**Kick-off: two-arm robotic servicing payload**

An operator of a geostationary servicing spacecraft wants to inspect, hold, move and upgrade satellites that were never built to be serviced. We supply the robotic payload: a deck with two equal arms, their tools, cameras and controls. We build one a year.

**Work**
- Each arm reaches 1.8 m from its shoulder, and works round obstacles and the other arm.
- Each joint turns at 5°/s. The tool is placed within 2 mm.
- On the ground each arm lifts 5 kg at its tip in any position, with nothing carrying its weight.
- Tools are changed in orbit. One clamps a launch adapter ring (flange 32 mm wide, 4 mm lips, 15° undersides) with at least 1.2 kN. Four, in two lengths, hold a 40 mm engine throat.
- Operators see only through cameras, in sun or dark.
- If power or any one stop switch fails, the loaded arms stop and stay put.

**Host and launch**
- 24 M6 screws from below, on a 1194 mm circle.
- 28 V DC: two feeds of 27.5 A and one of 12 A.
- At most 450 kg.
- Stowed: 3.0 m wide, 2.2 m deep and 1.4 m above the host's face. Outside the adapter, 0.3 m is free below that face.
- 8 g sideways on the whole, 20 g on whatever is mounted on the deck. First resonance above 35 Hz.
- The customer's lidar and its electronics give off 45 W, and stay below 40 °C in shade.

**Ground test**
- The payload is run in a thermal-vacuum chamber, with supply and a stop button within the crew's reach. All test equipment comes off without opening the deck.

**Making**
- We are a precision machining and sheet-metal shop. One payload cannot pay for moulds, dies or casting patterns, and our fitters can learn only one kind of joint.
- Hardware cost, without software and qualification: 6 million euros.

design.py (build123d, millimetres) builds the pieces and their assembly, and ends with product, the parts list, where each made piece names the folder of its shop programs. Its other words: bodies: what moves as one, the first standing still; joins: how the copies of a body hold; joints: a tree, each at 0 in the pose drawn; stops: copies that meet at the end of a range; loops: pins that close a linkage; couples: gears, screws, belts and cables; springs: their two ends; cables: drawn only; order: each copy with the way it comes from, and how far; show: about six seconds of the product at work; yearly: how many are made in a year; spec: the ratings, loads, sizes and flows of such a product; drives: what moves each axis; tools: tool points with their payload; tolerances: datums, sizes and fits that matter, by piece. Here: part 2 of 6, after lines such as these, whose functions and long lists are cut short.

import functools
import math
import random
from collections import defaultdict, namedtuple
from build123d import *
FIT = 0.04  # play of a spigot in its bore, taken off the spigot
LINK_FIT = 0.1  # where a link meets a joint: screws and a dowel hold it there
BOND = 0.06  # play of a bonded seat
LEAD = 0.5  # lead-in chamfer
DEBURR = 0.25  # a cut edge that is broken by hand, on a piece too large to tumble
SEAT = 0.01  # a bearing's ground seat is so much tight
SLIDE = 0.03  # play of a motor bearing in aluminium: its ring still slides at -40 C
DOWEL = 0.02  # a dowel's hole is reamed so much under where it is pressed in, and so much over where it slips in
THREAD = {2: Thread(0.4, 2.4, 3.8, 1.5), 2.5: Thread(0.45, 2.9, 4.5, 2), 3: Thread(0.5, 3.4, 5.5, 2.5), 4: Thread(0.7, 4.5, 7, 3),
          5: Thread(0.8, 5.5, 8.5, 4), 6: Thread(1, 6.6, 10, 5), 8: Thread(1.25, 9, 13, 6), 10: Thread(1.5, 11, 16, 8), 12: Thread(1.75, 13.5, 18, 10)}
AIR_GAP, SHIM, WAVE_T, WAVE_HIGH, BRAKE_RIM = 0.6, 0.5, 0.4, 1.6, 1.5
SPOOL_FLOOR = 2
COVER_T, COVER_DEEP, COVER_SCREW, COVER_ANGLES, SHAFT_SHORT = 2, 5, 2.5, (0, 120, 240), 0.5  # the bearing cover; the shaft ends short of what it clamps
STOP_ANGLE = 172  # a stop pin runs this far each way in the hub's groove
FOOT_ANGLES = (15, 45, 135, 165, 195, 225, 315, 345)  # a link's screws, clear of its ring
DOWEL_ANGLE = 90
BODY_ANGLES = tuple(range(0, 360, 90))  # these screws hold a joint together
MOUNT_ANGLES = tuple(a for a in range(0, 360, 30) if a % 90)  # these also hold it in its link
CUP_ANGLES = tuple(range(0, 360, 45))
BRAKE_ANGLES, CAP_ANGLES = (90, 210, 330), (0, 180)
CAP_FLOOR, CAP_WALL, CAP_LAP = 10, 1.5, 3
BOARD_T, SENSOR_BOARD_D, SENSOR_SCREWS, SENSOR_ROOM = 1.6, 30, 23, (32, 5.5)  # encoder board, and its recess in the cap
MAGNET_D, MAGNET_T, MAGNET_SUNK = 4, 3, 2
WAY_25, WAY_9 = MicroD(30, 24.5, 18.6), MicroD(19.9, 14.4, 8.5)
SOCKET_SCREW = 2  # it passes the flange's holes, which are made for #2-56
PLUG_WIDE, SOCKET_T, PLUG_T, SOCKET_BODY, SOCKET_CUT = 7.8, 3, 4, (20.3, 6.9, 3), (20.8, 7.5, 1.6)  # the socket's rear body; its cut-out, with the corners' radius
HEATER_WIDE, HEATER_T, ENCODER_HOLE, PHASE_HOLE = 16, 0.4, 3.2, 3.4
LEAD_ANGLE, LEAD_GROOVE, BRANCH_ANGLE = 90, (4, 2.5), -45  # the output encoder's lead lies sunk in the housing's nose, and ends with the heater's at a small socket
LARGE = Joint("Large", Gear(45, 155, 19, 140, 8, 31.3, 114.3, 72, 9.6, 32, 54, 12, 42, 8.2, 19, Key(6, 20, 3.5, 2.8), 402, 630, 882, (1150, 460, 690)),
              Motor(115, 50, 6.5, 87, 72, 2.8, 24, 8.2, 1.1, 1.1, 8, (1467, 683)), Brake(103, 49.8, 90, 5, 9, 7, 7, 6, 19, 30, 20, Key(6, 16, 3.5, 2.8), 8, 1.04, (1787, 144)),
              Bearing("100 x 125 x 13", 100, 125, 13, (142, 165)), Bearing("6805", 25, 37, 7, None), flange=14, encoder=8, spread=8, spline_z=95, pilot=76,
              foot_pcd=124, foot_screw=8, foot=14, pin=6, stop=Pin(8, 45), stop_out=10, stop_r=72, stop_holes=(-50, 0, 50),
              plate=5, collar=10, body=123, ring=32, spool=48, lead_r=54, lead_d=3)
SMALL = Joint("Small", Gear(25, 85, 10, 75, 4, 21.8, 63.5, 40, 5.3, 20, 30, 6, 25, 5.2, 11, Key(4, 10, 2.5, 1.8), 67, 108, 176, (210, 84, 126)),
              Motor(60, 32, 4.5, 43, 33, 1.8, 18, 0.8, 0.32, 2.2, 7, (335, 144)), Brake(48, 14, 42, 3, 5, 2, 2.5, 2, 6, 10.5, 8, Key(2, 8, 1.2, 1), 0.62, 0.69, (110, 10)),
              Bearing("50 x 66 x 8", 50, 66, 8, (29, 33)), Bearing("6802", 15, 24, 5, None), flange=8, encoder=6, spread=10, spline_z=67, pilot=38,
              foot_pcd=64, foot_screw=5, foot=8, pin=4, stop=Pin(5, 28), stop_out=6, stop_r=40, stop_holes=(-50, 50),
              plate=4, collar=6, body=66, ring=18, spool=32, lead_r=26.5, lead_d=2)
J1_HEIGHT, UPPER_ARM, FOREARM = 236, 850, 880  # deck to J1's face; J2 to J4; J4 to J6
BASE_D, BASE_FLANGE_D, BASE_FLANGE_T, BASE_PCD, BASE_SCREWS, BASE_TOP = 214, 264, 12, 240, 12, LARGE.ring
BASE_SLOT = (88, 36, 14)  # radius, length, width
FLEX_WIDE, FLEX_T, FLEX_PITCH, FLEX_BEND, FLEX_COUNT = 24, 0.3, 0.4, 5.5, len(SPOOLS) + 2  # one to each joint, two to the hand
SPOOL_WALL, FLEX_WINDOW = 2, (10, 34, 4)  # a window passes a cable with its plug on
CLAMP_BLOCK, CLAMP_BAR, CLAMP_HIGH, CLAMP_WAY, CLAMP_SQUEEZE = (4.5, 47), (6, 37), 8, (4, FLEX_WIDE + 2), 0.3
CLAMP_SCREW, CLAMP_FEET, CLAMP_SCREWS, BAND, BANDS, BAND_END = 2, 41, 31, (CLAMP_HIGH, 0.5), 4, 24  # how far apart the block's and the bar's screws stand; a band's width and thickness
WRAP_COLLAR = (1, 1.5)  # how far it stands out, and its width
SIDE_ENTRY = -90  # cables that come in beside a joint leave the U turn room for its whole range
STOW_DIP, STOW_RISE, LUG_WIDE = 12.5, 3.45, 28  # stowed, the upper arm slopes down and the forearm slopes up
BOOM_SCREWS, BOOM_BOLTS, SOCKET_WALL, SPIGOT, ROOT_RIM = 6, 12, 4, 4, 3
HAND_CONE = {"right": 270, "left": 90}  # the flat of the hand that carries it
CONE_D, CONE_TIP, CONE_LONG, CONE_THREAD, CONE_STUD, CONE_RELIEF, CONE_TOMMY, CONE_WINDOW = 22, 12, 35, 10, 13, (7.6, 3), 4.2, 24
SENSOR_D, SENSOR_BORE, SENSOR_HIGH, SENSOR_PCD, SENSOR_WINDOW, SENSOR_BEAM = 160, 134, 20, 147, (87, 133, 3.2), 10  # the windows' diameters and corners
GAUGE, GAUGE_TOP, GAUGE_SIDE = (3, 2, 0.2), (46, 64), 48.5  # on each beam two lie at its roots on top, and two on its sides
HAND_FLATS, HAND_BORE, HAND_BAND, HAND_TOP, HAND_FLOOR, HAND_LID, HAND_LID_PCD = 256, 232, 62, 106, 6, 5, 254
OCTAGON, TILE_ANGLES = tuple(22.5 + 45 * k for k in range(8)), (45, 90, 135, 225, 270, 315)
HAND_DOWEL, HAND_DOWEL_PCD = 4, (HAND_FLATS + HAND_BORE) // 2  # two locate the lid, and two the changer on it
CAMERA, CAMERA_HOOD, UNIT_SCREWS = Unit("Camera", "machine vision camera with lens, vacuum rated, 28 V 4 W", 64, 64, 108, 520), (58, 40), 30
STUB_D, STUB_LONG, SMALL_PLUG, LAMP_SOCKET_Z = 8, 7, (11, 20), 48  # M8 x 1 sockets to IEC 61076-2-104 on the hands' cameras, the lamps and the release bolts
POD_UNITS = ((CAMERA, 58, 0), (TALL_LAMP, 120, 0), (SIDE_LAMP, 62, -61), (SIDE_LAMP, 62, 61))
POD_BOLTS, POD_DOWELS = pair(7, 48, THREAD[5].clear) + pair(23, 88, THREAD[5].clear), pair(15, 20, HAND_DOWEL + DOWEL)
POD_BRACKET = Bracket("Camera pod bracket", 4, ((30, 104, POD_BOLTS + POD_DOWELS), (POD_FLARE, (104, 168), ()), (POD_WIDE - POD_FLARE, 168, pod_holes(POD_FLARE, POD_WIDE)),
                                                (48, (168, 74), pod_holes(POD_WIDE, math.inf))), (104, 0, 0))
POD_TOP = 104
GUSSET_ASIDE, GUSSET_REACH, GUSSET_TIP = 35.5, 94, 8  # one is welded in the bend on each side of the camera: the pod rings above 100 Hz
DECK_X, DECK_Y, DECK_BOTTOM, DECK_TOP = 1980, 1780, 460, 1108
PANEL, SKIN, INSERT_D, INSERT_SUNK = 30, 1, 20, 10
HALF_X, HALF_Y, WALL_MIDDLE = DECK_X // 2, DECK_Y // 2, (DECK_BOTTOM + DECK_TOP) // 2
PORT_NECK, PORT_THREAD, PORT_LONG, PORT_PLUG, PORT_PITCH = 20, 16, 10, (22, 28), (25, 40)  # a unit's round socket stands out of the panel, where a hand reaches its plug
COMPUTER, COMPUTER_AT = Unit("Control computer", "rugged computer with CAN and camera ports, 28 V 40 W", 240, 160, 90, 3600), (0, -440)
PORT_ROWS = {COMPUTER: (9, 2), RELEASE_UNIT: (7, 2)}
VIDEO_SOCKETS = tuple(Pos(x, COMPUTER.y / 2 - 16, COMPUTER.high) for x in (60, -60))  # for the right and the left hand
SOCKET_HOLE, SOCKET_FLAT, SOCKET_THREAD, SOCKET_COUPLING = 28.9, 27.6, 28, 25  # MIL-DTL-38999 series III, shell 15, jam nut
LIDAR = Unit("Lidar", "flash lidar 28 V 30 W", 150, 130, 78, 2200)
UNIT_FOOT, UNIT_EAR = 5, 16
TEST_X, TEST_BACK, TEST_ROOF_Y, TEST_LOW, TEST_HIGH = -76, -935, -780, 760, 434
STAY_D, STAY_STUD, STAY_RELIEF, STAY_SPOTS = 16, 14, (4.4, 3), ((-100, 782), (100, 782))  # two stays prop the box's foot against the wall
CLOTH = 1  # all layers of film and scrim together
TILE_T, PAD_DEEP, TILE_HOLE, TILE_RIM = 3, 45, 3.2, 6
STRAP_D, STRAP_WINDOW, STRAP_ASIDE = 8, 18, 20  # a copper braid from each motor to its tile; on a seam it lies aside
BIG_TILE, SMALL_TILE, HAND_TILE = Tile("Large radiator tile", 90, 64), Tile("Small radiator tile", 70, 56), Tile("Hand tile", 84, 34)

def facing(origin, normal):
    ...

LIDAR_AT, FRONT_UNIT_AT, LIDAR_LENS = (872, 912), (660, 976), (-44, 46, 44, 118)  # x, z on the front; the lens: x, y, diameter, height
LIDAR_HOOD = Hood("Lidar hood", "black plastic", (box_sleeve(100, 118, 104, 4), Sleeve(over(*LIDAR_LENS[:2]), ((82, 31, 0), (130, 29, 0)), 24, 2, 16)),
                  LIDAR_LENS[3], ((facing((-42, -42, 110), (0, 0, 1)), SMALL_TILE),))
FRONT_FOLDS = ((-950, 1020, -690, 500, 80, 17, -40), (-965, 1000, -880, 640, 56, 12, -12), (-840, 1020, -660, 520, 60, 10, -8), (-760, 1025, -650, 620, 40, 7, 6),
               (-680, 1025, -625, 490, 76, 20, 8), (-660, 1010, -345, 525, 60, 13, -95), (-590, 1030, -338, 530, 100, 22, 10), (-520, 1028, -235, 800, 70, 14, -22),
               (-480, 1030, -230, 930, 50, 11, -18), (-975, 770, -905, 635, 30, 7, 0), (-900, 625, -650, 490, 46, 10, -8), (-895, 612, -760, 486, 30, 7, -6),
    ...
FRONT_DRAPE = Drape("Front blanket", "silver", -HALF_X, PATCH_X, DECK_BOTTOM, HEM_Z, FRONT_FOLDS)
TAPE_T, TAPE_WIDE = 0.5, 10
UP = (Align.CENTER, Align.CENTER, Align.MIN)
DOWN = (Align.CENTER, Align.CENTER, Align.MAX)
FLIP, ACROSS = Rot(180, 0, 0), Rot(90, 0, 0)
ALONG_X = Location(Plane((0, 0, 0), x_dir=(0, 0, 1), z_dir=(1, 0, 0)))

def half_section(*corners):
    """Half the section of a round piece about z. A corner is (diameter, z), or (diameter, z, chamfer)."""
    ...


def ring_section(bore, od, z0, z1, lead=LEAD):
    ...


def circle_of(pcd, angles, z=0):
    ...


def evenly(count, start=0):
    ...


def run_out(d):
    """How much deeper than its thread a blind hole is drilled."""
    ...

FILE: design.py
def make_stator(j):
    m, z0, z1 = j.motor, j.stack_z, j.stack_z + j.motor.stack
    outer, inner = m.od - 2 * m.rim - 0.4, m.gap_d + 2.6
    with BuildPart() as stator:
        revolve(half_section((m.gap_d, z0), (inner, z0), (inner, z0 - m.winding, 1.5), (outer, z0 - m.winding, 1.5), (outer, z0), (m.od, z0, 0.3), (m.od, z1, 0.3),
                             (outer, z1), (outer, z1 + m.winding, 1.5), (inner, z1 + m.winding, 1.5), (inner, z1), (m.gap_d, z1)), Axis.Z)
        with Locations(*circle_of(m.gap_d, evenly(m.slots), z0)):
            Box(2, 1.2, m.stack, align=UP, mode=Mode.SUBTRACT)  # slot mouths
    return stator.part


def make_rotor(j):
    m = j.motor
    with BuildPart() as rotor:
        revolve(ring_section(m.bore, m.gap_d - 2 * AIR_GAP, j.stack_z - 2, j.stack_z + m.stack + 2, 0.3), Axis.Z)
    return rotor.part


def make_brake_body(j):
    """Steel flange, armature, springs and coil, drawn without current: braked."""
    b, z = j.brake, j.brake_z
    armature = z + b.flange + b.disc + 0.1
    with BuildPart() as body:
        revolve(ring_section(b.hub + 1, b.od, z, z + b.flange - 0.1, 0.3), Axis.Z)
        revolve(ring_section(b.hub + 1, b.od - 1, armature, armature + b.plate, 0.3), Axis.Z)
        revolve(ring_section(b.hub + 1, b.od, armature + b.plate + 0.2, j.cap_z), Axis.Z)
        with Locations(*circle_of(b.pcd, BRAKE_ANGLES, z + 1)):
            Cylinder(b.sleeve / 2 - 0.2, b.length - 2, align=UP)
            Hole(b.screw / 2 + 0.15, b.length)
        with Locations(*circle_of(b.pcd, CAP_ANGLES, j.cap_z)):
            Cylinder(b.screw / 2, 2 * b.screw, align=DOWN, mode=Mode.SUBTRACT)
    return body.part


def make_brake_disc(j):
    b, z = j.brake, j.brake_z + j.brake.flange
    d = b.pcd - b.sleeve - 2
    with BuildPart() as disc:
        revolve(half_section((b.bore, z, 0.3), (d, z), (d, z + b.disc), (b.hub, z + b.disc), (b.hub, z + b.hub_long), (b.bore, z + b.hub_long)), Axis.Z)
        Box(b.bore / 2 + b.key.hub_depth, b.key.wide, j.cap_z, align=(Align.MIN, Align.CENTER, Align.MIN), mode=Mode.SUBTRACT)
    return disc.part


def make_encoder_stator(j):
    b = j.bearing
    with BuildPart() as stator:
        revolve(ring_section((b.bore + b.od) / 2 + 0.6, b.od + 2, j.nose_z + 0.5, j.front_z, 0.3), Axis.Z)
    return stator.part


def make_encoder_rotor(j):
    b = j.bearing
    with BuildPart() as rotor:
        revolve(half_section((b.bore, j.nose_z, 0.3), ((b.bore + b.od) / 2 - 0.6, j.nose_z), ((b.bore + b.od) / 2 - 0.6, j.front_z - 1), (b.bore + j.lip, j.front_z - 1),
                             (b.bore + j.lip, j.front_z), (b.bore, j.front_z)), Axis.Z)
    return rotor.part


def make_preload_shim(j):
    """Peeled to suit the measured stack, so that the retainer clamps the inner rings and the encoder's rotor as it seats on the hub."""
    b = j.bearing
    with BuildPart() as shim:
        with BuildSketch(Plane.XY.offset(j.hub_z)):
            Circle((b.bore + j.lip) / 2)
            Circle(b.bore / 2 + 0.05, mode=Mode.SUBTRACT)
        extrude(amount=-SHIM)
    return shim.part


def make_wave_washer(b):
    """Drawn at its working height. It preloads the motor's bearings, and takes up what the housing shrinks in the cold."""
    wave = (WAVE_HIGH - WAVE_T) / 2
    rims = [Edge.make_spline([Vector(d / 2, 0, wave + wave * math.cos(math.radians(3 * a))).rotate(Axis.Z, a) for a in evenly(36)], periodic=True) for d in (b.od - 5.6, b.od - 0.4)]
    with BuildPart() as washer:
        extrude(Face.make_surface_from_curves(*rims), amount=WAVE_T, dir=(0, 0, 1))
    return washer.part


def make_heater(j):
    with BuildPart() as foil:
        with BuildSketch(Plane.XY.offset(j.spline_z - HEATER_WIDE)):
            Circle(j.od / 2 + HEATER_T)
            Circle(j.od / 2 + BOND / 2, mode=Mode.SUBTRACT)
        extrude(amount=HEATER_WIDE)
    return foil.part


def make_socket(size):
    """Micro-D socket; its shell's two slanted ends key the plug. The small one hangs on its leads, and has no rear body for a panel."""
    with BuildPart() as socket:
        with BuildSketch():
            RectangleRounded(size.long, PLUG_WIDE, 1.5)
        extrude(amount=SOCKET_T)
        with BuildSketch(Plane.XY.offset(SOCKET_T)):
            Trapezoid(size.shell, 4.7, 80)
        extrude(amount=2)
        if size is WAY_25:
            extrude(socket_body(), amount=-SOCKET_BODY[2])
        with GridLocations(size.screws, 0, 2, 1):
            Hole((THREAD[SOCKET_SCREW].clear if size is WAY_25 else SOCKET_SCREW) / 2)
    return socket.part


def socket_body():
    with BuildSketch() as body:
        RectangleRounded(*SOCKET_BODY[:2], SOCKET_CUT[2])
    return body.sketch


def socket_seat(at):
    """What a bought unit leaves free for a socket and its screws."""
    with BuildPart() as seat:
        with BuildSketch(Plane(at)):
            RectangleRounded(*SOCKET_CUT)
            with GridLocations(WAY_25.screws, 0, 2, 1):
                Circle(SOCKET_SCREW / 2)
        extrude(amount=-7)
    return seat.part


def make_plug(size):
    with BuildPart() as plug:
        with BuildSketch():
            RectangleRounded(size.long, PLUG_WIDE, 1.5)
        extrude(amount=PLUG_T)
        with BuildSketch():
            Trapezoid(size.shell + 0.3, 4.9, 80)
        extrude(amount=2.2, mode=Mode.SUBTRACT)
        with GridLocations(size.screws, 0, 2, 1):
            Hole(THREAD[SOCKET_SCREW].clear / 2)
    return plug.part


# ================================================================ a joint: made pieces, in the joint's coordinates
def lead_groove(j):
    """x runs along the joint."""
    with BuildSketch() as groove:
        SlotCenterPoint(((j.lead_z + j.spool_z + 4) / 2, 0), (j.lead_z, 0), LEAD_GROOVE[0])
    return groove.sketch


def make_gear_housing(j):
    """Titanium, so that the steel races don't bind in the cold."""
    g, b = j.gear, j.bearing
    room, end, web, seat = max(b.od, round(g.pitch_d)) + 2, j.collar_z + j.collar / 2, b.od - j.lip, b.od - SEAT
    with BuildPart() as housing:
        revolve(half_section((b.od + 2 + BOND, j.nose_z, LEAD), (j.nose_d, j.nose_z, LEAD), (j.nose_d, j.spool_z), (j.od, j.spool_z, LEAD), (j.od, end, LEAD),
                             (g.od + FIT, end, LEAD), (g.od + FIT, j.spline_z), (room, j.spline_z, LEAD), (room, j.hub_z), (seat, j.hub_z, LEAD), (seat, j.rear_z),
                             (web, j.rear_z), (web, j.rear_z - j.spread), (seat, j.rear_z - j.spread), (seat, j.front_z, 0.3), (b.od + 2 + BOND, j.front_z)), Axis.Z)
        with Locations(*circle_of(g.pcd, BODY_ANGLES + MOUNT_ANGLES, j.spline_z)):
            Cylinder(g.screw / 2, j.tapped + run_out(g.screw), align=DOWN, mode=Mode.SUBTRACT)
        with Locations(*circle_of(2 * j.stop_r, j.stop_holes, j.nose_z)):
            Cylinder((j.stop.d - DOWEL) / 2, j.stop.long - j.stop_out, align=UP, mode=Mode.SUBTRACT)
        with BuildSketch(Plane(Rot(0, 0, j.side * LEAD_ANGLE) * Pos(j.nose_d / 2 - LEAD_GROOVE[1], 0, 0) * ALONG_X)):  # the output encoder's lead passes under the flat cables
            add(lead_groove(j))
        extrude(amount=10, mode=Mode.SUBTRACT)
        with Locations(Rot(0, 0, j.side * LEAD_ANGLE) * Pos(b.od / 2, 0, j.lead_z) * ALONG_X):
            Cylinder(ENCODER_HOLE / 2, j.od / 2, align=UP, mode=Mode.SUBTRACT)
    return housing.part


def make_hub(j):
    g, b = j.gear, j.bearing
    with BuildPart() as hub:
        revolve(half_section((j.pilot, 0, LEAD), (j.nose_d - 1, 0, LEAD), (j.nose_d - 1, j.flange, LEAD), (b.bore + j.lip, j.flange), (b.bore + j.lip, j.nose_z),
                             (b.bore, j.nose_z), (b.bore, j.hub_z, LEAD), (g.bore, j.hub_z, LEAD), (g.bore, j.hub_z - j.web), (j.pilot, j.hub_z - j.web)), Axis.Z)
        with BuildSketch(Plane.XY.offset(j.flange)):  # the stop pins run in this groove
            with BuildLine():
                path = CenterArc((0, 0), j.stop_r, -STOP_ANGLE, 2 * STOP_ANGLE)
            SlotArc(path, j.stop.d + 0.6)
        extrude(amount=-j.stop_out, mode=Mode.SUBTRACT)
        with Locations(*circle_of(j.foot_pcd, FOOT_ANGLES)):
            Cylinder(j.foot_screw / 2, j.foot_deep, align=UP, mode=Mode.SUBTRACT)
        with Locations(*circle_of(j.foot_pcd, [-DOWEL_ANGLE])):
            Cylinder((j.pin - DOWEL) / 2, j.foot_deep, align=UP, mode=Mode.SUBTRACT)
        with Locations(*circle_of(g.boss_pcd, CUP_ANGLES, j.hub_z)):
            Cylinder(g.cup_screw / 2, j.web, align=DOWN, mode=Mode.SUBTRACT)
    return hub.part


def make_spacer(j):
    """Lapped with its pair of bearings, it sets their preload."""
    b = j.bearing
    with BuildPart() as spacer:
        revolve(ring_section(b.bore + 0.1, b.bore + j.lip, j.rear_z - j.spread, j.rear_z, 0.3), Axis.Z)
    return spacer.part


def make_retainer(j):
    """Clamps the inner rings through the preload shim, and centres the flexspline on the hub."""
    g, pilot, od = j.gear, j.gear.bore - FIT, j.bearing.bore + j.lip
    with BuildPart() as retainer:
        revolve(half_section((g.bore - 8, j.hub_z - 3), (pilot, j.hub_z - 3, LEAD), (pilot, j.hub_z), (od, j.hub_z, 0.3), (od, j.cup_z - 1, 0.3), (g.boss, j.cup_z - 1),
                             (g.boss, j.cup_z), (pilot, j.cup_z), (pilot, j.cup_z + 4, LEAD), (g.bore - 8, j.cup_z + 4)), Axis.Z)
        with Locations(*circle_of(g.boss_pcd, CUP_ANGLES)):
            Hole(THREAD[g.cup_screw].clear / 2, j.plate_z)
    return retainer.part


def make_clamp_ring(j):
    g, z = j.gear, j.cup_z + j.gear.boss_t
    with BuildPart() as ring:
        revolve(ring_section(g.bore, g.boss, z, z + j.clamp_t), Axis.Z)
        with Locations(*circle_of(g.boss_pcd, CUP_ANGLES)):
            Hole(THREAD[g.cup_screw].clear / 2, j.plate_z)
    return ring.part


def make_bearing_plate(j):
    """Closes the gear's oil room with a narrow gap round the shaft, and carries the front motor bearing."""
    g, b, z = j.gear, j.motor_bearing, j.plate_z
    relief, hub, boss, neck, top = round(g.pitch_d) + 3, round(g.hub) + 3, j.cover_pcd + 6, b.od + 6, j.seat_z + b.width - 0.2
    with BuildPart() as plate:
        revolve(half_section((relief, z), (g.od, z, LEAD), (g.od, j.collar_z, LEAD), (boss, j.collar_z), (boss, j.cover_z, LEAD), (neck, j.cover_z), (neck, top, LEAD),
                             (b.od + SLIDE, top, LEAD), (b.od + SLIDE, j.seat_z), (b.od - 3, j.seat_z), (b.od - 3, j.seat_z - 1.5), (hub, j.seat_z - 1.5), (hub, z + 1), (relief, z + 1)), Axis.Z)
        with Locations(*circle_of(g.pcd, BODY_ANGLES + MOUNT_ANGLES)):
            Hole(THREAD[g.screw].clear / 2, top)
        with Locations(*circle_of(j.cover_pcd, COVER_ANGLES, j.cover_z)):
            Cylinder(COVER_SCREW / 2, 6 + run_out(COVER_SCREW), align=DOWN, mode=Mode.SUBTRACT)
    return plate.part


def make_bearing_cover(j):
    """Clamps the front motor bearing's outer ring on the bearing plate's lip."""
    b, z = j.motor_bearing, j.cover_z
    bore, hat, od, ring = b.od + 6.2, b.od + 10, j.cover_pcd + 6, j.seat_z + b.width
    with BuildPart() as cover:
        revolve(half_section((bore, z, LEAD), (od, z, 0.3), (od, z + COVER_T, 0.3), (hat, z + COVER_T), (hat, ring + COVER_T, LEAD), (b.od - 3, ring + COVER_T),
                             (b.od - 3, ring), (bore, ring)), Axis.Z)
        with Locations(*circle_of(j.cover_pcd, COVER_ANGLES, z)):
            Cylinder(THREAD[COVER_SCREW].clear / 2, COVER_T, align=UP, mode=Mode.SUBTRACT)
    return cover.part


def make_shaft_spacer(j):
    """Through it, the end screw clamps the wave generator and the front bearing's inner ring on the shaft's shoulder."""
    b = j.motor_bearing
    with BuildPart() as spacer:
        revolve(ring_section(b.bore + 0.1, b.bore + 3, j.plate_z + j.gear.hub_up, j.seat_z, 0.2), Axis.Z)
    return spacer.part


def make_motor_housing(j):
    g, m, b = j.gear, j.motor, j.motor_bearing
    body, lap, seat, room = j.body - LINK_FIT, j.body - 1 - 2 * CAP_WALL - LINK_FIT, m.od + BOND, m.od - 2 * m.rim + 2.4
    shoulder, rim, recess = j.wall_z + b.width + WAVE_HIGH, j.brake_z + BRAKE_RIM, j.brake.od + LINK_FIT  # the recess centres the brake
    with BuildPart() as housing:
        revolve(half_section((seat, j.collar_z, LEAD), (g.od, j.collar_z, LEAD), (g.od, j.mount_z, LEAD), (body, j.mount_z), (body, j.brake_z - CAP_LAP - 0.5, LEAD),
                             (lap, j.brake_z - CAP_LAP - 0.5), (lap, rim, LEAD), (recess, rim, 0.3), (recess, j.brake_z), (b.od - 5, j.brake_z), (b.od - 5, shoulder),
                             (b.od + SLIDE, shoulder), (b.od + SLIDE, j.wall_z, LEAD), (room, j.wall_z), (room, j.stack_z + m.stack), (seat, j.stack_z + m.stack)), Axis.Z)
        with Locations(*circle_of(g.pcd, BODY_ANGLES + MOUNT_ANGLES, j.collar_z)):
            Cylinder(THREAD[g.screw].clear / 2, j.collar, align=UP, mode=Mode.SUBTRACT)
        with Locations(*circle_of(j.brake.pcd, BRAKE_ANGLES, j.wall_z)):
            Cylinder(j.brake.screw / 2, j.brake_z - j.wall_z, align=UP, mode=Mode.SUBTRACT)
        with Locations((0, -j.lead_r, j.wall_z)):  # the phase leads
            Cylinder(PHASE_HOLE / 2, rim - j.wall_z, align=UP, mode=Mode.SUBTRACT)
    return housing.part


def make_motor_shaft(j):
    g, m, b, k = j.gear, j.motor, j.motor_bearing, j.brake
    gear, journal, rotor, brake, shoulder = g.shaft - 0.02, b.bore + SEAT, m.bore - BOND, k.bore - 0.02, b.bore + 2.5
    start, neck = j.spline_z + SHAFT_SHORT, j.plate_z + g.hub_up + SHAFT_SHORT
    front, rear, end = j.seat_z + b.width, j.stack_z + m.stack + 2, j.wall_z + b.width
    tail = [(brake, j.shaft_z - 4), (10, j.shaft_z - 4), (10, j.shaft_z)] if brake > 10 else [(brake, j.shaft_z)]  # clear of the encoder board's plug
    with BuildPart() as shaft:
        revolve(half_section((0, start), (gear, start, LEAD), (gear, neck), (journal, neck, 0.3), (journal, front), (shoulder, front), (shoulder, j.stack_z - 2),
                             (rotor, j.stack_z - 2, LEAD), (rotor, rear), (m.bore + 4, rear, 0.3), (m.bore + 4, rear + 2, 0.3), (shoulder, rear + 2), (shoulder, j.wall_z),
                             (journal, j.wall_z), (journal, end, LEAD), (brake, end), *tail, (MAGNET_D + 0.1, j.shaft_z),
                             (MAGNET_D + 0.1, j.shaft_z - MAGNET_SUNK), (0, j.shaft_z - MAGNET_SUNK)), Axis.Z)
        with Locations((0, 0, start)):
            Cylinder(j.end_screw / 2, 2 * j.end_screw + 1 + run_out(j.end_screw), align=UP, mode=Mode.SUBTRACT)
        for key, d, z in ((g.key, g.shaft, j.gear_key_z), (k.key, k.bore, j.brake_key_z)):
            with BuildSketch(Plane(Pos(d / 2 - key.shaft_depth, 0, z) * ALONG_X)):
                SlotOverall(key.long, key.wide)
            extrude(amount=key.wide, mode=Mode.SUBTRACT)
    return shaft.part


def make_end_washer(j):
    """Holds the wave generator against the shaft's spacer."""
    with BuildPart() as washer:
        revolve(ring_section(THREAD[j.end_screw].clear, j.gear.shaft + 6, j.spline_z - 2, j.spline_z, 0.3), Axis.Z)
    return washer.part


def socket_cut(j):
    with BuildSketch() as cut:
        with Locations((0, -j.socket_r)):
            RectangleRounded(*SOCKET_CUT)
    return cut.sketch


def encoder_way(j):
    """Way for the motor encoder's leads, under the cap's floor."""
    with BuildSketch() as slot:
        SlotCenterPoint((0, -(j.socket_r + 8) / 2), (0, -10), j.lead_way)
    return slot.sketch


def make_cap(j):
    """Shuts in the brake's dust, and carries the motor's encoder board and the joint's socket. It comes off without freeing the brake."""
    k, od, (room, deep) = j.brake, j.body - 1, SENSOR_ROOM
    bore, rim = od - 2 * CAP_WALL, j.brake_z - CAP_LAP
    with BuildPart() as cap:
        revolve(half_section((bore, rim, 0.3), (od, rim, 0.3), (od, j.end_z, 1), (0, j.end_z), (0, j.cap_z + deep), (room, j.cap_z + deep), (room, j.cap_z), (bore, j.cap_z)), Axis.Z)
        with Locations(*circle_of(k.pcd, CAP_ANGLES, j.end_z)):
            CounterBoreHole(THREAD[k.screw].clear / 2, (THREAD[k.screw].head + 0.7) / 2, k.screw + 1, CAP_FLOOR)
        with Locations(*circle_of(k.pcd, BRAKE_ANGLES, j.cap_z)):  # room for the heads of the brake's screws
            Cylinder((THREAD[k.screw].head + 0.7) / 2, k.screw + 0.5, align=UP, mode=Mode.SUBTRACT)
        with Locations(*circle_of(SENSOR_SCREWS, (0, 180), j.end_z)):
            Hole(2 / 2, CAP_FLOOR)
        with Locations(*[Pos(0, -j.socket_r) * c for c in circle_of(WAY_25.screws, (0, 180), j.end_z)]):
            Hole(SOCKET_SCREW / 2, CAP_FLOOR)
        extrude(Pos(0, 0, j.end_z) * socket_cut(j), amount=-CAP_FLOOR, mode=Mode.SUBTRACT)
        extrude(Pos(0, 0, j.cap_z) * encoder_way(j), amount=4, mode=Mode.SUBTRACT)
    return cap.part


def make_encoder_board():
    with BuildPart() as board:
        Cylinder(SENSOR_BOARD_D / 2, BOARD_T, align=UP)
        with Locations(*circle_of(SENSOR_SCREWS, (0, 180))):
            Hole(2.2 / 2)
    return board.part


# ================================================================ an arm's structure; z runs outward from the joint before
def flex_slot(x):
    """The window for the flat cables."""
    with BuildSketch() as slot:
        with Locations((x, 0)):
            RectangleRounded(*FLEX_WINDOW)
    return slot.sketch


def clamp_feet(z=0):
    """From a window's middle; x points away from the joint's axis."""
    return [Pos(-(CLAMP_WAY[0] + CLAMP_BLOCK[0]) / 2, side * CLAMP_FEET / 2, z) for side in (-1, 1)]


def clamp_screws():
    return [Pos(CLAMP_BAR[0] - CLAMP_WAY[0] / 2, side * CLAMP_SCREWS / 2, CLAMP_HIGH / 2) * ALONG_X for side in (-1, 1)]


def make_clamp_block():
    with BuildPart() as block:
        with Locations((-CLAMP_WAY[0] / 2, 0, 0)):
            Box(*CLAMP_BLOCK, CLAMP_HIGH, align=(Align.MAX, Align.CENTER, Align.MIN))
        with Locations(*clamp_feet()):
            Hole(THREAD[CLAMP_SCREW].clear / 2, CLAMP_HIGH)
        with Locations(*clamp_screws()):
            Hole(CLAMP_SCREW / 2, CLAMP_BAR[0] + CLAMP_BLOCK[0])
    return block.part


def make_clamp_bar():
    with BuildPart() as bar:
        with Locations((-CLAMP_WAY[0] / 2, 0, 0)):
            Box(*CLAMP_BAR, CLAMP_HIGH, align=(Align.MIN, Align.CENTER, Align.MIN))
        Box(*CLAMP_WAY, CLAMP_HIGH, align=UP, mode=Mode.SUBTRACT)
        with Locations(*clamp_screws()):
            Hole(THREAD[CLAMP_SCREW].clear / 2, CLAMP_BAR[0])
    return bar.part


def make_cable_wrap(count):
    """Silicone tape round so many flat cables, wound a little thicker than the clamp's way. A collar on each side of the clamp keeps it from creeping out."""
    (proud, wide), thick = WRAP_COLLAR, CLAMP_WAY[0] + CLAMP_SQUEEZE
    with BuildPart() as wrap:
        with BuildSketch():
            RectangleRounded(thick, CLAMP_WAY[1], 1)
        extrude(amount=CLAMP_HIGH)
        with BuildSketch(Plane.XY.offset(-wide), Plane.XY.offset(CLAMP_HIGH)):
            with Locations((proud / 2, 0)):  # flat on the side where the cables lie
                RectangleRounded(thick + proud, CLAMP_WAY[1] + 2 * proud, 1)
        extrude(amount=wide)
        Box(count * FLEX_PITCH, FLEX_WIDE, 4 * CLAMP_HIGH, mode=Mode.SUBTRACT)
    return wrap.part


def band_outline(boom, more):
    """Round the tube, and over the wrapped cables on its -x side."""
    r, corner = boom.od / 2 + more, Vector(-boom.od / 2 - CLAMP_WAY[0] - more, CLAMP_WAY[1] / 2 + more)
    touch = (corner.normalized() * r).rotate(Axis.Z, -math.degrees(math.acos(r / corner.length)))
    with BuildSketch() as outline:
        with BuildLine():
            Polyline(touch, corner, (corner.X, -corner.Y), (touch.X, -touch.Y))
            ThreePointArc((touch.X, -touch.Y), (r, 0), touch)
        make_face()
    return outline.sketch


def make_band(boom):
    wide, t = BAND
    with BuildPart() as band:
        with BuildSketch():
            add(band_outline(boom, t))
            with Locations((boom.od / 2 + t, 0)):
                Rectangle(3, 8)  # the buckle
            add(band_outline(boom, 0), mode=Mode.SUBTRACT)
        extrude(amount=wide / 2, both=True)
    return band.part


def exit_frame(s):
    return Rot(0, 0, 180) * Pos(s.exit_r, 0, 0)


def make_spool_cover(s):
    """Turns with the link. The flat harness rolls inside it, and leaves by the window in its floor."""
    j = s.joint
    with BuildPart() as cover:
        revolve(half_section((j.pilot, 0), (s.lip, 0, 0.3), (s.lip, -SPOOL_FLOOR, 0.3), (s.od, -SPOOL_FLOOR), (s.od, -j.spool, 0.3), (s.od - 2 * SPOOL_WALL, -j.spool, 0.3),
                             (s.od - 2 * SPOOL_WALL, -SPOOL_FLOOR), (j.pilot, -SPOOL_FLOOR)), Axis.Z)
        with Locations(*circle_of(j.foot_pcd, FOOT_ANGLES)):
            Hole(THREAD[j.foot_screw].clear / 2, SPOOL_FLOOR)
        with Locations(*circle_of(j.foot_pcd, [DOWEL_ANGLE])):
            Hole(j.pin / 2 + 0.1, SPOOL_FLOOR)
        extrude(flex_slot(-s.exit_r), amount=-SPOOL_FLOOR, mode=Mode.SUBTRACT)
        with Locations(*[exit_frame(s) * foot for foot in clamp_feet()]):
            Hole(CLAMP_SCREW / 2, SPOOL_FLOOR)
    return cover.part


def make_spool_wall(s):
    """Bonded on the gear housing, it shuts the spool with a labyrinth gap."""
    j = s.joint
    with BuildPart() as wall:
        with BuildSketch():
            Circle(s.od / 2 - SPOOL_WALL - 1)
            Circle(j.nose_d / 2 + 0.2, mode=Mode.SUBTRACT)
        extrude(amount=SPOOL_WALL)
        extrude(flex_slot(j.entry_r), amount=SPOOL_WALL, mode=Mode.SUBTRACT)
        with Locations(*[Pos(j.entry_r, 0, 0) * foot for foot in clamp_feet()]):
            Hole(CLAMP_SCREW / 2, SPOOL_WALL)
    return wall.part


def make_base():
    j, top = LARGE, J1_HEIGHT - LARGE.mount_z
    with BuildPart() as base:
        revolve(half_section((BASE_D - 14, 0, LEAD), (BASE_FLANGE_D, 0, LEAD), (BASE_FLANGE_D, BASE_FLANGE_T, LEAD), (BASE_D, BASE_FLANGE_T), (BASE_D, top, 2),
                             (j.body, top, LEAD), (j.body, top - BASE_TOP), (BASE_D - 14, top - BASE_TOP)), Axis.Z)
        with Locations(*circle_of(BASE_PCD, evenly(BASE_SCREWS, 15), BASE_FLANGE_T)):
            Hole(THREAD[8].clear / 2, BASE_FLANGE_T)
        with Locations(*circle_of(BASE_PCD, (0, 180), BASE_FLANGE_T)):
            Hole((8 + DOWEL) / 2, BASE_FLANGE_T)
        with Locations(*circle_of(j.gear.pcd, MOUNT_ANGLES, top)):
            Hole(THREAD[j.gear.screw].clear / 2, BASE_TOP)
        with Locations(*circle_of(j.gear.pcd, BODY_ANGLES, top)):
            Hole(THREAD[j.gear.screw].head / 2 + 0.5, BASE_TOP)
        with BuildSketch(Plane.XY.offset(top)):  # way for the harness
            with Locations(Rot(0, 0, SIDE_ENTRY) * Pos(BASE_SLOT[0], 0)):
                SlotOverall(*BASE_SLOT[1:], rotation=90)
        extrude(amount=-BASE_TOP, mode=Mode.SUBTRACT)
    return base.part


def make_link(link):
    f, r = link.foot, link.ring
    half, radius, up = f.foot_d / 2 - 3, r.od / 2, link.height - f.foot
    lean = math.atan2(up, -half) - math.asin(radius / math.hypot(half, up))  # the pedestal's side, tangent to the ring
    touch = (radius * math.sin(lean), link.height - radius * math.cos(lean))
    with BuildPart() as piece:
        with BuildSketch():
            Circle(f.foot_d / 2)
            Rectangle(f.foot_d, 2 * half, mode=Mode.INTERSECT)
        extrude(amount=f.foot)
        with BuildSketch(Plane.YZ) as outline:
            with BuildLine():
                Polyline((-touch[0], touch[1]), (-half, f.foot), (-half, 0), (half, 0), (half, f.foot), touch)
                ThreePointArc(touch, (0, link.height + radius), (-touch[0], touch[1]))
            make_face()
            if link.lug:
                with Locations(Pos(0, link.height) * Rot(0, 0, link.lug[0])):
                    RectangleRounded(link.lug[1], LUG_WIDE, 3, align=(Align.MIN, Align.CENTER))
                fillet([v for v in outline.vertices() if abs(math.hypot(v.X, v.Y - link.height) - radius) < 6 and
                        abs(abs((Vector(v.X, v.Y - link.height).rotate(Axis.Z, -link.lug[0])).Y) - LUG_WIDE / 2) < 0.01], 10.5)
        extrude(amount=r.ring / 2, both=True)
        pilot = f.pilot - LINK_FIT
        revolve(half_section((0, 0), (0, -SPOOL_FLOOR - SPIGOT), (pilot, -SPOOL_FLOOR - SPIGOT, LEAD), (pilot, 0)), Axis.Z)
        with Locations(*circle_of(f.foot_pcd, FOOT_ANGLES)):
            Cylinder(THREAD[f.foot_screw].clear / 2, f.foot, align=UP, mode=Mode.SUBTRACT)
        with Locations(*circle_of(f.foot_pcd, [DOWEL_ANGLE])):
            Cylinder((f.pin + DOWEL) / 2, 2 * f.pin, align=UP, mode=Mode.SUBTRACT)
        with Locations(Pos(0, 0, link.height) * ALONG_X):
            Hole(r.body / 2, r.ring)
            with Locations(*circle_of(r.gear.pcd, MOUNT_ANGLES)):
                Hole(THREAD[r.gear.screw].clear / 2, r.ring / 2)
            with Locations(*circle_of(r.gear.pcd, BODY_ANGLES)):  # room for the joint's own screws, which clock it
                Hole(THREAD[r.gear.screw].head / 2 + 0.25, r.ring / 2)
            with Locations((0, 0, r.ring / 2 - LEAD)):
                Cone(r.body / 2, r.body / 2 + LEAD, LEAD, align=UP, mode=Mode.SUBTRACT)
        if link.lug:
            with Locations(lug_frame(link)):
                Cylinder(CONE_THREAD / 2, CONE_STUD + run_out(CONE_THREAD), align=DOWN, mode=Mode.SUBTRACT)
    return piece.part


def lug_frame(link):
    """On the lug's face; z points out of it."""
    return Pos(0, 0, link.height) * Rot(link.lug[0] - 90, 0, 0) * Pos(0, 0, link.lug[1])


def make_lock_cone():
    """Screwed on the arm with a tommy bar. Its tip seats in a launch lock, whose release bolt draws it down."""
    (relief, neck), flank = CONE_RELIEF, (CONE_D - CONE_TIP) / 2
    with BuildPart() as cone:
        revolve(half_section((0, -CONE_STUD), (CONE_THREAD, -CONE_STUD, 1.2), (CONE_THREAD, -neck), (relief, -neck), (relief, 0), (CONE_D, 0, LEAD), (CONE_D, CONE_LONG - flank),
                             (CONE_TIP, CONE_LONG), (6, CONE_LONG), (6, CONE_LONG - 12 - run_out(6)), (0, CONE_LONG - 12 - run_out(6))), Axis.Z)
        with Locations(Pos(0, 0, 14) * ALONG_X):
            Hole(CONE_TOMMY / 2, CONE_D)
    return cone.part


def boom_holes(boom, z):
    return [Rot(0, 0, a) * Pos(boom.od / 2 + SOCKET_WALL, 0, z) * ALONG_X for a in evenly(BOOM_SCREWS, 30)]


def make_root_plate(boom):
    """Screwed to the hub. The bonded tube is bolted to its rim from outside, so that the joint can be changed."""
    j, od, pilot = boom.joint, boom.od + 2 * SOCKET_WALL, boom.joint.pilot - LINK_FIT
    rim = j.foot + ROOT_RIM
    with BuildPart() as plate:
        revolve(half_section((pilot - 10, -SPOOL_FLOOR - SPIGOT), (pilot, -SPOOL_FLOOR - SPIGOT, LEAD), (pilot, 0), (boom.flange, 0, LEAD), (boom.flange, rim, LEAD),
                             (od, rim, LEAD), (od, j.foot), (pilot - 10, j.foot)), Axis.Z)
        for pcd, angles, d in ((j.foot_pcd, FOOT_ANGLES, THREAD[j.foot_screw].clear), (j.foot_pcd, [DOWEL_ANGLE], j.pin + DOWEL),
                               (boom.pcd, evenly(BOOM_BOLTS, 15), boom.bolt), (boom.pcd, [DOWEL_ANGLE], j.pin - DOWEL)):
            with Locations(*circle_of(pcd, angles)):
                Hole(d / 2, rim)
    return plate.part


def make_root_fitting(boom):
    j, od = boom.joint, boom.od + 2 * SOCKET_WALL
    rim, floor, top = j.foot + ROOT_RIM, boom_stations(boom)[0], j.foot + boom.socket
    with BuildPart() as fitting:
        revolve(half_section((boom.od - 3, j.foot + 0.5), (od - LINK_FIT, j.foot + 0.5, LEAD), (od - LINK_FIT, rim), (boom.flange, rim, LEAD), (boom.flange, rim + boom.flange_t, LEAD),
                             (od, rim + boom.flange_t), (od, top, 2), (boom.od + 0.2, top, LEAD), (boom.od + 0.2, floor), (boom.od - 3, floor)), Axis.Z)
        for angles, d in ((evenly(BOOM_BOLTS, 15), THREAD[boom.bolt].clear), ([DOWEL_ANGLE], j.pin + DOWEL)):
            with Locations(*circle_of(boom.pcd, angles, rim)):
                Hole(d / 2, boom.flange_t)
        with Locations(*boom_holes(boom, top - 15)):
            Hole(THREAD[boom.screw].clear / 2, SOCKET_WALL + 2)
    return fitting.part


def make_end_fitting(boom):
    """Gives the tube's far end the face of a hub; z = 0 is that face."""
    j, od, floor = boom.link.foot, boom.od + 2 * SOCKET_WALL, boom.link.foot.flange + SPOOL_FLOOR
    low = -floor - boom.socket
    with BuildPart() as fitting:
        revolve(half_section((j.pilot, 0, LEAD), (od, 0, LEAD), (od, low, 2), (boom.od + 0.2, low, LEAD), (boom.od + 0.2, -floor - 4), (boom.od - 3, -floor - 4),
                             (boom.od - 3, -floor), (j.pilot, -floor)), Axis.Z)
        with Locations(*circle_of(j.foot_pcd, FOOT_ANGLES)):
            Hole(j.foot_screw / 2, floor)
        with Locations(*circle_of(j.foot_pcd, [DOWEL_ANGLE])):
            Hole((j.pin - DOWEL) / 2, floor)
        with Locations(*boom_holes(boom, low + 15)):
            Hole(THREAD[boom.screw].clear / 2, SOCKET_WALL + 2)
    return fitting.part


def boom_stations(boom):
    """Where the tube begins and ends, and where its two rings of screws stand."""
    j = boom.joint
    floor = boom.span - boom.link.foot.flange - SPOOL_FLOOR
    return j.foot + j.foot_screw + 2, floor - 4, j.foot + boom.socket - 15, floor - boom.socket + 15


def bare_tube(boom):
    """Where the tube shows between its fittings."""
    return boom.joint.foot + boom.socket, boom.span - boom.link.foot.flange - SPOOL_FLOOR - boom.socket

def make_tube(boom):
    start, end, *rings = boom_stations(boom)
    with BuildPart() as tube:
        with BuildSketch(Plane.XY.offset(start)):
            Circle(boom.od / 2)
            Circle(boom.od / 2 - boom.wall, mode=Mode.SUBTRACT)
        extrude(amount=end - start)
        for z in rings:
            with Locations(*boom_holes(boom, z)):
                Hole(boom.screw / 2, SOCKET_WALL + boom.wall + 2)
    return tube.part


# ================================================================ blankets
ENCLOSED = {}


def faceted(points, facets, inset):
    """A solid from triangles, with every corner moved inward by inset."""
    normals = [Vector() for _ in points]
    for facet in facets:
        a, b, c = (points[k] for k in facet)
        normal = (b - a).cross(c - a).normalized()
        for k, u, v in zip(facet, (b - a, c - b, a - c), (c - a, a - b, b - c)):
            normals[k] += normal * u.get_angle(v)
    moved = [p - n.normalized() * inset for p, n in zip(points, normals)]
    return Solid(Shell([Face(Wire.make_polygon([moved[k] for k in facet])) for facet in facets]))


def crinkled(sleeve, inset=0):
    """The closed body of a sleeve, creased as film creases. The creases are the same at every run."""
    dice = random.Random(sleeve.step + len(sleeve.rows))
    rows = [(x, *(r if isinstance(r, tuple) else (r, r, 0)), deep) for x, r, deep in sleeve.rows]
    line = [rows[0]]
    for a, b in zip(rows, rows[1:]):
        count = max(round(math.dist(a[:3], b[:3]) / sleeve.step), 1)
        line += [[u + (v - u) * k / count for u, v in zip(a, b)] for k in range(1, count + 1)]
    sides = sleeve.sides or 2 * max(round(max(r[1] for r in rows) / 9), 9)
    points = []
    for i, (x, wide, high, shift, deep) in enumerate(line):
        room = min(abs(x - line[k][0]) for k in (i - 1, (i + 1) % len(line))) * (deep > 0)
        for k in range(sides):
            a = 2 * math.pi * (k + 0.3 + dice.uniform(-0.25, 0.25) * (deep > 0)) / sides
            s, c = math.sin(a), math.cos(a)
            full = (abs(s) ** sleeve.full + abs(c) ** sleeve.full) ** (-1 / sleeve.full)
            lift = dice.uniform(-deep, deep) * min(1, wide / 60)
            points.append(sleeve.at.from_local_coords((x + dice.uniform(-0.3, 0.3) * room, (wide * full + lift) * s, shift + (high * full + lift) * c)))
    last, facets = len(points), []
    points += [sleeve.at.from_local_coords((line[0][0] - 3, 0, line[0][3])), sleeve.at.from_local_coords((line[-1][0] + 3, 0, line[-1][3]))]
    for k in range(sides):
        n = (k + 1) % sides
        facets += [(last, k, n), (last + 1, last - sides + n, last - sides + k)]
        for i in range(0, last - sides, sides):
            a, b, c, d = i + k, i + sides + k, i + sides + n, i + n
            facets += [(a, b, c), (a, c, d)] if (points[a] - points[c]).length < (points[b] - points[d]).length else [(a, b, d), (b, c, d)]
    return faceted(points, facets, inset)


def enclosed(wrap, inset):
    """What a blanket or hood encloses, with a flat pad under each radiator tile."""
    if (wrap.name, inset) not in ENCLOSED:
        with BuildPart() as body:
            for sleeve in wrap.sleeves:
                add(crinkled(sleeve, inset), clean=False)
            for at, tile in wrap.pads:
                with BuildSketch(Plane(at).offset(-inset)):
                    RectangleRounded(tile.wide + 4 - 2 * inset, tile.high + 4 - 2 * inset, 8 - inset)
                extrude(amount=2 * inset - PAD_DEEP, clean=False)
        ENCLOSED[wrap.name, inset] = body.part
    return ENCLOSED[wrap.name, inset]


def strap_seat(pad):
    """Where a heat strap meets the back of its tile."""
    return Pos(0, 0 if pad.position.Y else STRAP_ASIDE, 0) * pad


def windows(blanket, side):
    """(place, diameter, depth) of what is punched in half a blanket: for its heat strap, and for a lock cone."""
    holes = [(strap_seat(pad) * Pos(0, 0, 1), STRAP_WINDOW, 2 + CLOTH) for pad, _ in blanket.pads]
    if blanket.boom:
        holes.append((Pos(0, 0, blanket.boom.span) * lug_frame(blanket.boom.link) * Pos(0, 0, CONE_LONG), CONE_WINDOW, CONE_LONG + 4))
    return [h for h in holes if h[0].position.Y * side > 0]


def make_blanket_half(blanket, side):
    """Half a link's blanket; the halves are sewn together along y = 0."""
    with BuildPart() as half:
        with Locations((blanket.mouth, 0, 0)):
            Box(500, 300, 1000, align=(Align.MAX, Align.MIN if side > 0 else Align.MAX, Align.MIN))
        add(enclosed(blanket, 0), mode=Mode.INTERSECT, clean=False)
        add(enclosed(blanket, CLOTH), mode=Mode.SUBTRACT, clean=False)
        for at, d, deep in windows(blanket, side):
            with Locations(at):
                Cylinder(d / 2, deep, align=DOWN, mode=Mode.SUBTRACT)
    return half.part


def hood_windows(hood):
    """The lidar's hood is punched for the strap to its tile."""
    return [(pad * Pos(0, 0, 1), STRAP_WINDOW, 2 + CLOTH) for pad, _ in hood.pads if hood is LIDAR_HOOD]


def make_hood(hood):
    with BuildPart() as piece:
        Box(600, 600, hood.mouth or 400, align=UP)
        add(enclosed(hood, 0), mode=Mode.INTERSECT, clean=False)
        add(enclosed(hood, CLOTH), mode=Mode.SUBTRACT, clean=False)
        for at, d, deep in hood_windows(hood):
            with Locations(at):
                Cylinder(d / 2, deep, align=DOWN, mode=Mode.SUBTRACT)
    return piece.part


def make_wrap(sleeve, high):
    """Half of a wrap that is open at both ends; the other half is the same piece, turned."""
    with BuildPart() as half:
        Box(DECK_X, HALF_Y, high, align=(Align.CENTER, Align.MIN, Align.MIN))
        add(crinkled(sleeve), mode=Mode.INTERSECT, clean=False)
        add(crinkled(sleeve, CLOTH), mode=Mode.SUBTRACT, clean=False)
    return half.part


def fold(x0, y0, x1, y1, wide, high, sag):
    """One fold of a drape: a low ridge that swells between its two ends."""
    a, b = Vector(x0, y0, -0.5), Vector(x1, y1, -0.5)
    across, points = Vector(0, 0, 1).cross(b - a).normalized(), []
    for t, swell in ((0.2, 0.55), (0.45, 0.92), (0.68, 1), (0.87, 0.66)):
        middle = a + (b - a) * t + across * sag * 4 * t * (1 - t)
        points += [middle + across * wide * swell * u + Vector(0, 0, high * swell * h) for u, h in ((0.5, 0), (0.12, 1), (-0.14, 0.8), (-0.5, 0), (0, -0.1))]
    facets = []
    for k in range(5):
        n = (k + 1) % 5
        facets += [(20, n, k), (21, 15 + k, 15 + n)]
        facets += [f for i in (0, 5, 10) for f in ((i + k, i + n, i + 5 + n), (i + k, i + 5 + n, i + 5 + k))]
    return faceted([*points, a, b], facets, 0)


def draped(drape):
    """The wall under a drape with the folds on it, seen from outside: y is the height, and z = 0 the wall."""
    with BuildPart() as pattern:
        with Locations((drape.x0 - 300, drape.z0 - 100, 0)):
            Box(drape.x1 - drape.x0 + 600, drape.z1 - drape.z0 + 400, 20, align=(Align.MIN, Align.MIN, Align.MAX))
        add([fold(*f) for f in drape.folds if max(f[0], f[2]) > drape.x0 and min(f[0], f[2]) < drape.x1], clean=False)
    return pattern.part


def stay_windows():
    return [(Pos(TEST_X + u, z, 30), STAY_D + 2, 31) for u, z in STAY_SPOTS]


def make_drape(drape):
    under = draped(drape)
    with BuildPart() as film:
        with Locations((drape.x0, drape.z0, 0)):
            Box(drape.x1 - drape.x0, drape.z1 - drape.z0, 40, align=Align.MIN)
        add(Pos(0, 0, CLOTH) * under, mode=Mode.INTERSECT, clean=False)
        add(under, mode=Mode.SUBTRACT, clean=False)
        for at, d, deep in stay_windows() if drape is FRONT_DRAPE else ():
            with Locations(at):
                Cylinder(d / 2, deep, align=DOWN, mode=Mode.SUBTRACT)
    return film.part


def overlaid(o):
    """The front wall with the folds that pass near an overlay."""
    near = [f for f in FRONT_FOLDS if min(f[0], f[2]) - o.long < o.x < max(f[0], f[2]) + o.long and min(f[1], f[3]) - o.long < o.z < max(f[1], f[3]) + o.long]
    return Pos(0, 0, CLOTH) * draped(FRONT_DRAPE._replace(folds=near))


def make_overlay(o, t):
    under = overlaid(o)
    with BuildPart() as film:
        with Locations(Pos(o.x, o.z, 0) * Rot(0, 0, o.turn)):
            Box(o.long, o.wide, 40, align=UP)
        add(Pos(0, 0, t) * under, mode=Mode.INTERSECT, clean=False)
        add(under, mode=Mode.SUBTRACT, clean=False)
    return film.part


def make_hood_tape(hood, x, z, wide, high):
    with BuildPart() as tape:
        with Locations((x, 0, z)):
            Box(wide, 200, high, align=(Align.CENTER, Align.MAX, Align.CENTER))
        add(enclosed(hood, -TAPE_T), mode=Mode.INTERSECT, clean=False)
        add(enclosed(hood, 0), mode=Mode.SUBTRACT, clean=False)
    return tape.part


def make_flat_blanket(name):
    """A blanket that lies flat, cut away round what is screwed to the panel under it."""
    (x, y), cuts = FLATS[name]
    with BuildPart() as film:
        with BuildSketch():
            Rectangle(x, y)
            for at, size in cuts:
                with Locations(at):
                    if len(size) == 1:
                        Circle(size[0] / 2, mode=Mode.SUBTRACT)
                    else:
                        RectangleRounded(*size, 2, mode=Mode.SUBTRACT)
        extrude(amount=CLOTH)
    return film.part


def make_tape(long):
    with BuildPart() as tape:
        Box(long, TAPE_WIDE, TAPE_T, align=UP)
    return tape.part


def make_tile(tile):
    """A radiator plate, painted white. On an arm a heat strap reaches its back through the blanket."""
    with BuildPart() as plate:
        with BuildSketch():
            RectangleRounded(tile.wide, tile.high, 6)
            if tile is BIG_TILE:  # lacing holes
                with GridLocations((tile.wide - 2 * TILE_RIM) / 4, tile.high - 2 * TILE_RIM, 5, 2):
                    Circle(TILE_HOLE / 2, mode=Mode.SUBTRACT)
            if tile is HAND_TILE:  # a row of them along its upper edge
                with Locations((0, TILE_RIM - tile.high / 2)):
                    with GridLocations((tile.wide - 2 * TILE_RIM) / 6, 0, 7, 1):
                        Circle(TILE_HOLE / 2, mode=Mode.SUBTRACT)
        extrude(amount=TILE_T)
    return plate.part


# ================================================================ brackets and bought units
def bend_radius(b):
    return 1.5 * b.t


def leg_frames(b):
    """Where each leg of a bracket begins, on its underside."""
    frames = [Location()]
    for (long, *_), angle in zip(b.legs, b.bends):
        centre = Pos(0, 0, bend_radius(b) + b.t if angle > 0 else -bend_radius(b))
        frames.append(frames[-1] * Pos(long, 0, 0) * centre * Rot(0, -angle, 0) * centre.inverse())
    return frames


def widths(leg):
    return leg[1] if isinstance(leg[1], tuple) else (leg[1], leg[1])


def sheet_hole(d):
    """A jam nut socket's hole has a flat, which keeps the socket from turning."""
    with BuildSketch() as hole:
        Circle(d / 2)
        if d == SOCKET_HOLE:
            with Locations((SOCKET_FLAT - d / 2, 0)):
                Rectangle(d, d, align=(Align.MIN, Align.CENTER), mode=Mode.SUBTRACT)
    return hole.sketch


def make_bracket(b, more_holes=(), deburred=False):
    with BuildPart() as piece:
        for k, (frame, leg, angle) in enumerate(zip(leg_frames(b), b.legs, (*b.bends, 0))):
            long, (first, last) = leg[0], widths(leg)
            with BuildSketch(Plane(frame)):
                Polygon((0, -first / 2), (long, -last / 2), (long, last / 2), (0, first / 2), align=None)
                for u, v, d in (*leg[2], *(h[1:] for h in more_holes if h[0] == k)):
                    with Locations((u, v)):
                        add(sheet_hole(d), mode=Mode.SUBTRACT)
            extrude(amount=b.t)
            if angle:
                with BuildSketch(Plane(frame * Pos(long, 0, b.t / 2) * ALONG_X)):
                    Rectangle(b.t, last)
                hinge = frame * Pos(long, 0, bend_radius(b) + b.t if angle > 0 else -bend_radius(b))
                revolve(axis=Axis(hinge.position, way(hinge, Y if angle < 0 else -Y)), revolution_arc=abs(angle))
        if deburred:
            sides = piece.faces().sort_by(Axis.Y)
            tips = [piece.faces().sort_by_distance(point(end, 0, 0, b.t / 2))[0] for end in (Location(), frame * Pos(long, 0, 0))]
            chamfer([edge for face in (sides[0], sides[-1], *tips) for edge in face.edges()], DEBURR)
    return piece.part


def optic_socket(u):
    """Where the socket's thread begins on a hand's camera or a lamp; z runs outward."""
    return Pos(-u.x / 2, 0, u.high / 2) * Rot(0, -90, 0) if u is CAMERA else Pos(0, u.y / 2, LAMP_SOCKET_Z) * Rot(-90, 0, 0)


def make_small_plug():
    d, long = SMALL_PLUG
    with BuildPart() as plug:
        revolve(half_section((STUB_D, 1), (d, 1, LEAD), (d, 10, LEAD), (d - 2, 10), (d - 2, long, 2), (0, long), (0, STUB_LONG), (STUB_D, STUB_LONG)), Axis.Z)
    return plug.part


def make_camera(u):
    """Tapped in its base and in one side."""
    hood, long = CAMERA_HOOD
    with BuildPart() as camera:
        with BuildSketch():
            RectangleRounded(u.x, u.y, 8)
        extrude(amount=u.high)
        chamfer(camera.edges().group_by(Axis.Z)[-1], 3)
        revolve(half_section((0, u.high), (hood - 10, u.high), (hood - 10, u.high + 10), (hood, u.high + 16), (hood, u.high + long), (hood - 6, u.high + long),
                             (hood - 14, u.high + 18), (0, u.high + 18)), Axis.Z)
        with GridLocations(UNIT_SCREWS, 0, 2, 1):
            Cylinder(4 / 2, 9, align=UP, mode=Mode.SUBTRACT)
        with Locations(*[Pos(-u.x / 2, 0, u.high / 2 + z) * ALONG_X for z in (-UNIT_SCREWS / 2, UNIT_SCREWS / 2)]):
            Cylinder(4 / 2, 9, align=UP, mode=Mode.SUBTRACT)
        if u is CAMERA:
            with Locations(optic_socket(u)):
                Cylinder(STUB_D / 2, STUB_LONG, align=UP)
    return camera.part


def make_camera_lens():
    with BuildPart() as lens:
        with Locations((0, 0, CAMERA.high + 18)):
            Cylinder(CAMERA_HOOD[0] / 2 - 8, 4, align=UP)
    return lens.part


def make_lamp(u):
    with BuildPart() as lamp:
        with BuildSketch():
            RectangleRounded(u.x, u.y, 7)
        extrude(amount=u.high)
        chamfer(lamp.edges().group_by(Axis.Z)[-1], 3)
        with BuildSketch(Plane.XY.offset(u.high)):  # the window's seat
            RectangleRounded(u.x - 12, u.y - 12, 4)
        extrude(amount=-4, mode=Mode.SUBTRACT)
        for z in (14, 22, 30):  # cooling grooves
            with BuildSketch(Plane.XY.offset(z)):
                Rectangle(u.x + 2, u.y + 2)
                RectangleRounded(u.x - 5, u.y - 5, 5, mode=Mode.SUBTRACT)
            extrude(amount=3, mode=Mode.SUBTRACT)
        with GridLocations(UNIT_SCREWS, 0, 2, 1):
            Cylinder(4 / 2, 9, align=UP, mode=Mode.SUBTRACT)
        with Locations(optic_socket(u)):
            Cylinder(STUB_D / 2, STUB_LONG, align=UP)
    return lamp.part


def make_lamp_window(u):
    with BuildPart() as window:
        with BuildSketch(Plane.XY.offset(u.high - 4)):
            RectangleRounded(u.x - 14, u.y - 14, 3)
        extrude(amount=3)
    return window.part


def unit_feet(u):
    return [(x * (u.x / 2 - 12), y * (u.y + UNIT_EAR) / 2) for x, y in ((-1, -1), (1, -1), (1, 1), (-1, 1))]


def unit_ports(u):
    """Where the thread of each round socket begins: on top of a unit in the deck, and beyond the panel under one outside."""
    if u not in PORT_ROWS:
        return [Pos(0, 0, -PANEL - 4) * FLIP]
    return [Pos(0, -20 * (u is COMPUTER), u.high) * p for p in GridLocations(*PORT_PITCH, *PORT_ROWS[u]).local_locations]


def make_unit_plug():
    d, long = PORT_PLUG
    with BuildPart() as plug:
        revolve(half_section((PORT_THREAD, 1), (d, 1, 1), (d, 14, 1), (d - 6, 14), (d - 6, long, 3), (0, long), (0, PORT_LONG), (PORT_THREAD, PORT_LONG)), Axis.Z)
    return plug.part


def make_unit(u):
    """An electronics box with its foot flange and its sockets."""
    with BuildPart() as unit:
        with BuildSketch():
            RectangleRounded(u.x, u.y + 2 * UNIT_EAR, 4)
            with Locations(*unit_feet(u)):
                Circle(THREAD[6].clear / 2, mode=Mode.SUBTRACT)
        extrude(amount=UNIT_FOOT)
        with BuildSketch():
            RectangleRounded(u.x, u.y, 4)
        extrude(amount=u.high)
        chamfer(unit.edges().group_by(Axis.Z)[-1], 2)
        if u not in PORT_ROWS:
            Cylinder(PORT_NECK / 2, PANEL + 4, align=DOWN)
        with Locations(*unit_ports(u)):
            Cylinder(PORT_THREAD / 2, PORT_LONG, align=UP)
        for at in VIDEO_SOCKETS if u is COMPUTER else ():
            add(socket_seat(at), mode=Mode.SUBTRACT)
        if u is LIDAR:
            x, y, d, high = LIDAR_LENS
            with Locations((x, y, 0)):
                Cylinder(d / 2, high, align=UP)
            with Locations((x, y, high)):
                Cone(d / 2 - 8, d / 2 - 3, 8, align=DOWN, mode=Mode.SUBTRACT)
    return unit.part


# ================================================================ the hand
def make_force_sensor():
    """A hub and a rim joined by four gauged beams, which bend in an S: 100 N along the tool strain their roots by 45 millionths."""
    j, (inner, outer, corner) = SMALL, SENSOR_WINDOW
    pilot = j.pilot - LINK_FIT
    with BuildPart() as sensor:
        revolve(half_section((pilot - 10, -SPOOL_FLOOR - SPIGOT), (pilot, -SPOOL_FLOOR - SPIGOT, LEAD), (pilot, 0), (j.foot_d, 0), (j.foot_d, 2), (SENSOR_D, 2, LEAD),
                             (SENSOR_D, SENSOR_HIGH, LEAD), (SENSOR_BORE, SENSOR_HIGH, LEAD), (SENSOR_BORE, j.foot), (pilot - 10, j.foot)), Axis.Z)
        with BuildSketch() as openings:
            Circle(outer / 2)
            Circle(inner / 2, mode=Mode.SUBTRACT)
            for angle in evenly(4, 45)[:2]:
                Rectangle(SENSOR_D, SENSOR_BEAM, rotation=angle, mode=Mode.SUBTRACT)
            fillet([v for v in openings.vertices() if abs(v.Y) > 1], corner)
        extrude(amount=j.foot, mode=Mode.SUBTRACT)
        with Locations(*circle_of(j.foot_pcd, FOOT_ANGLES)):
            Cylinder(THREAD[j.foot_screw].clear / 2, j.foot, align=UP, mode=Mode.SUBTRACT)
        with Locations(*circle_of(j.foot_pcd, [DOWEL_ANGLE])):
            Cylinder((j.pin + DOWEL) / 2, j.foot, align=UP, mode=Mode.SUBTRACT)
        with Locations(*circle_of(SENSOR_PCD, evenly(6, 30))):
            Hole(6 / 2, SENSOR_HIGH)
    return sensor.part


def make_strain_gauge():
    with BuildPart() as gauge:
        Box(*GAUGE, align=UP)
    return gauge.part


def gauge_frames():
    """For each beam: its gauges."""
    sides = [Pos(GAUGE_SIDE, s * SENSOR_BEAM / 2, SMALL.foot - 3) * Rot(-90 * s, 0, 0) for s in (-1, 1)]
    return [[Rot(0, 0, a) * at for at in (*(Pos(r, 0, SMALL.foot) for r in GAUGE_TOP), *sides)] for a in evenly(4, 45)]


def hand_flat(angle):
    return Rot(0, 0, angle) * facing((HAND_FLATS / 2, 0, (HAND_BAND + HAND_TOP) / 2), (1, 0, 0))


def pod_frame(angle):
    """The pod bracket hangs by its first leg on a flat of the hand's housing."""
    return Rot(0, 0, angle) * Location(Plane((HAND_FLATS / 2, 0, POD_TOP), x_dir=(0, 0, -1), z_dir=(1, 0, 0)))


def pod_units(at):
    """Each unit of a pod, with its place on the shelf's underside; a side lamp has its socket outward."""
    return [(u, at * leg_frames(POD_BRACKET)[1] * Pos(along, across) * Rot(0, 0, 180 * (across < 0))) for u, along, across in POD_UNITS]


def make_pod_gusset():
    """x runs down the bracket's first leg, and y out from the hand."""
    b, shelf = POD_BRACKET, leg_frames(POD_BRACKET)[1]
    on_shelf = [(shelf * Pos(u, 0, b.t + high)).position for u, high in ((0, 0), (GUSSET_REACH, 0), (GUSSET_REACH, GUSSET_TIP))]
    with BuildPart() as gusset:
        with BuildSketch():
            Polygon((0, b.t), (b.legs[0][0], b.t), *((p.X, p.Z) for p in on_shelf), align=None)
        extrude(amount=b.t)
    return gusset.part


def make_hand_housing():
    floor, pilot, corners = SENSOR_HIGH + HAND_FLOOR, SENSOR_BORE - LINK_FIT, round(HAND_FLATS / math.cos(math.pi / 8)) + 1
    with BuildPart() as housing:
        revolve(half_section((pilot - 6, SENSOR_HIGH - 3), (pilot, SENSOR_HIGH - 3, LEAD), (pilot, SENSOR_HIGH), (SENSOR_D + 14, SENSOR_HIGH), (HAND_FLATS - 8, HAND_BAND),
                             (corners, HAND_BAND), (corners, HAND_TOP), (HAND_BORE, HAND_TOP, LEAD), (HAND_BORE, HAND_BAND - 2), (SENSOR_D + 12, floor), (pilot - 6, floor)), Axis.Z)
        with BuildSketch():
            RegularPolygon(HAND_FLATS / 2, 8, major_radius=False, rotation=OCTAGON[0])
        extrude(amount=HAND_TOP, mode=Mode.INTERSECT)
        with Locations(*circle_of(SENSOR_PCD, evenly(6, 30), SENSOR_HIGH)):
            Cylinder(THREAD[6].clear / 2, HAND_FLOOR, align=UP, mode=Mode.SUBTRACT)
        with Locations(*circle_of(HAND_LID_PCD, OCTAGON, HAND_TOP)):
            Cylinder(4 / 2, 10 + run_out(4), align=DOWN, mode=Mode.SUBTRACT)
        with Locations(*[pod_frame(a) * Pos(u, v, 0) for a in (0, 180) for u, v, _ in POD_BOLTS]):
            Cylinder(5 / 2, 9 + run_out(5), align=DOWN, mode=Mode.SUBTRACT)
        with Locations(*[pod_frame(a) * Pos(u, v, 0) for a in (0, 180) for u, v, _ in POD_DOWELS]):
            Cylinder((HAND_DOWEL - DOWEL) / 2, 12 - POD_BRACKET.t, align=DOWN, mode=Mode.SUBTRACT)
        with Locations(*circle_of(HAND_DOWEL_PCD, (0, 180), HAND_TOP)):
            Cylinder((HAND_DOWEL - DOWEL) / 2, 12 - HAND_LID, align=DOWN, mode=Mode.SUBTRACT)
        with Locations(*map(hand_flat, HAND_CONE.values())):
            Cylinder(CONE_THREAD / 2, CONE_STUD + 2, align=DOWN, mode=Mode.SUBTRACT)
    return housing.part
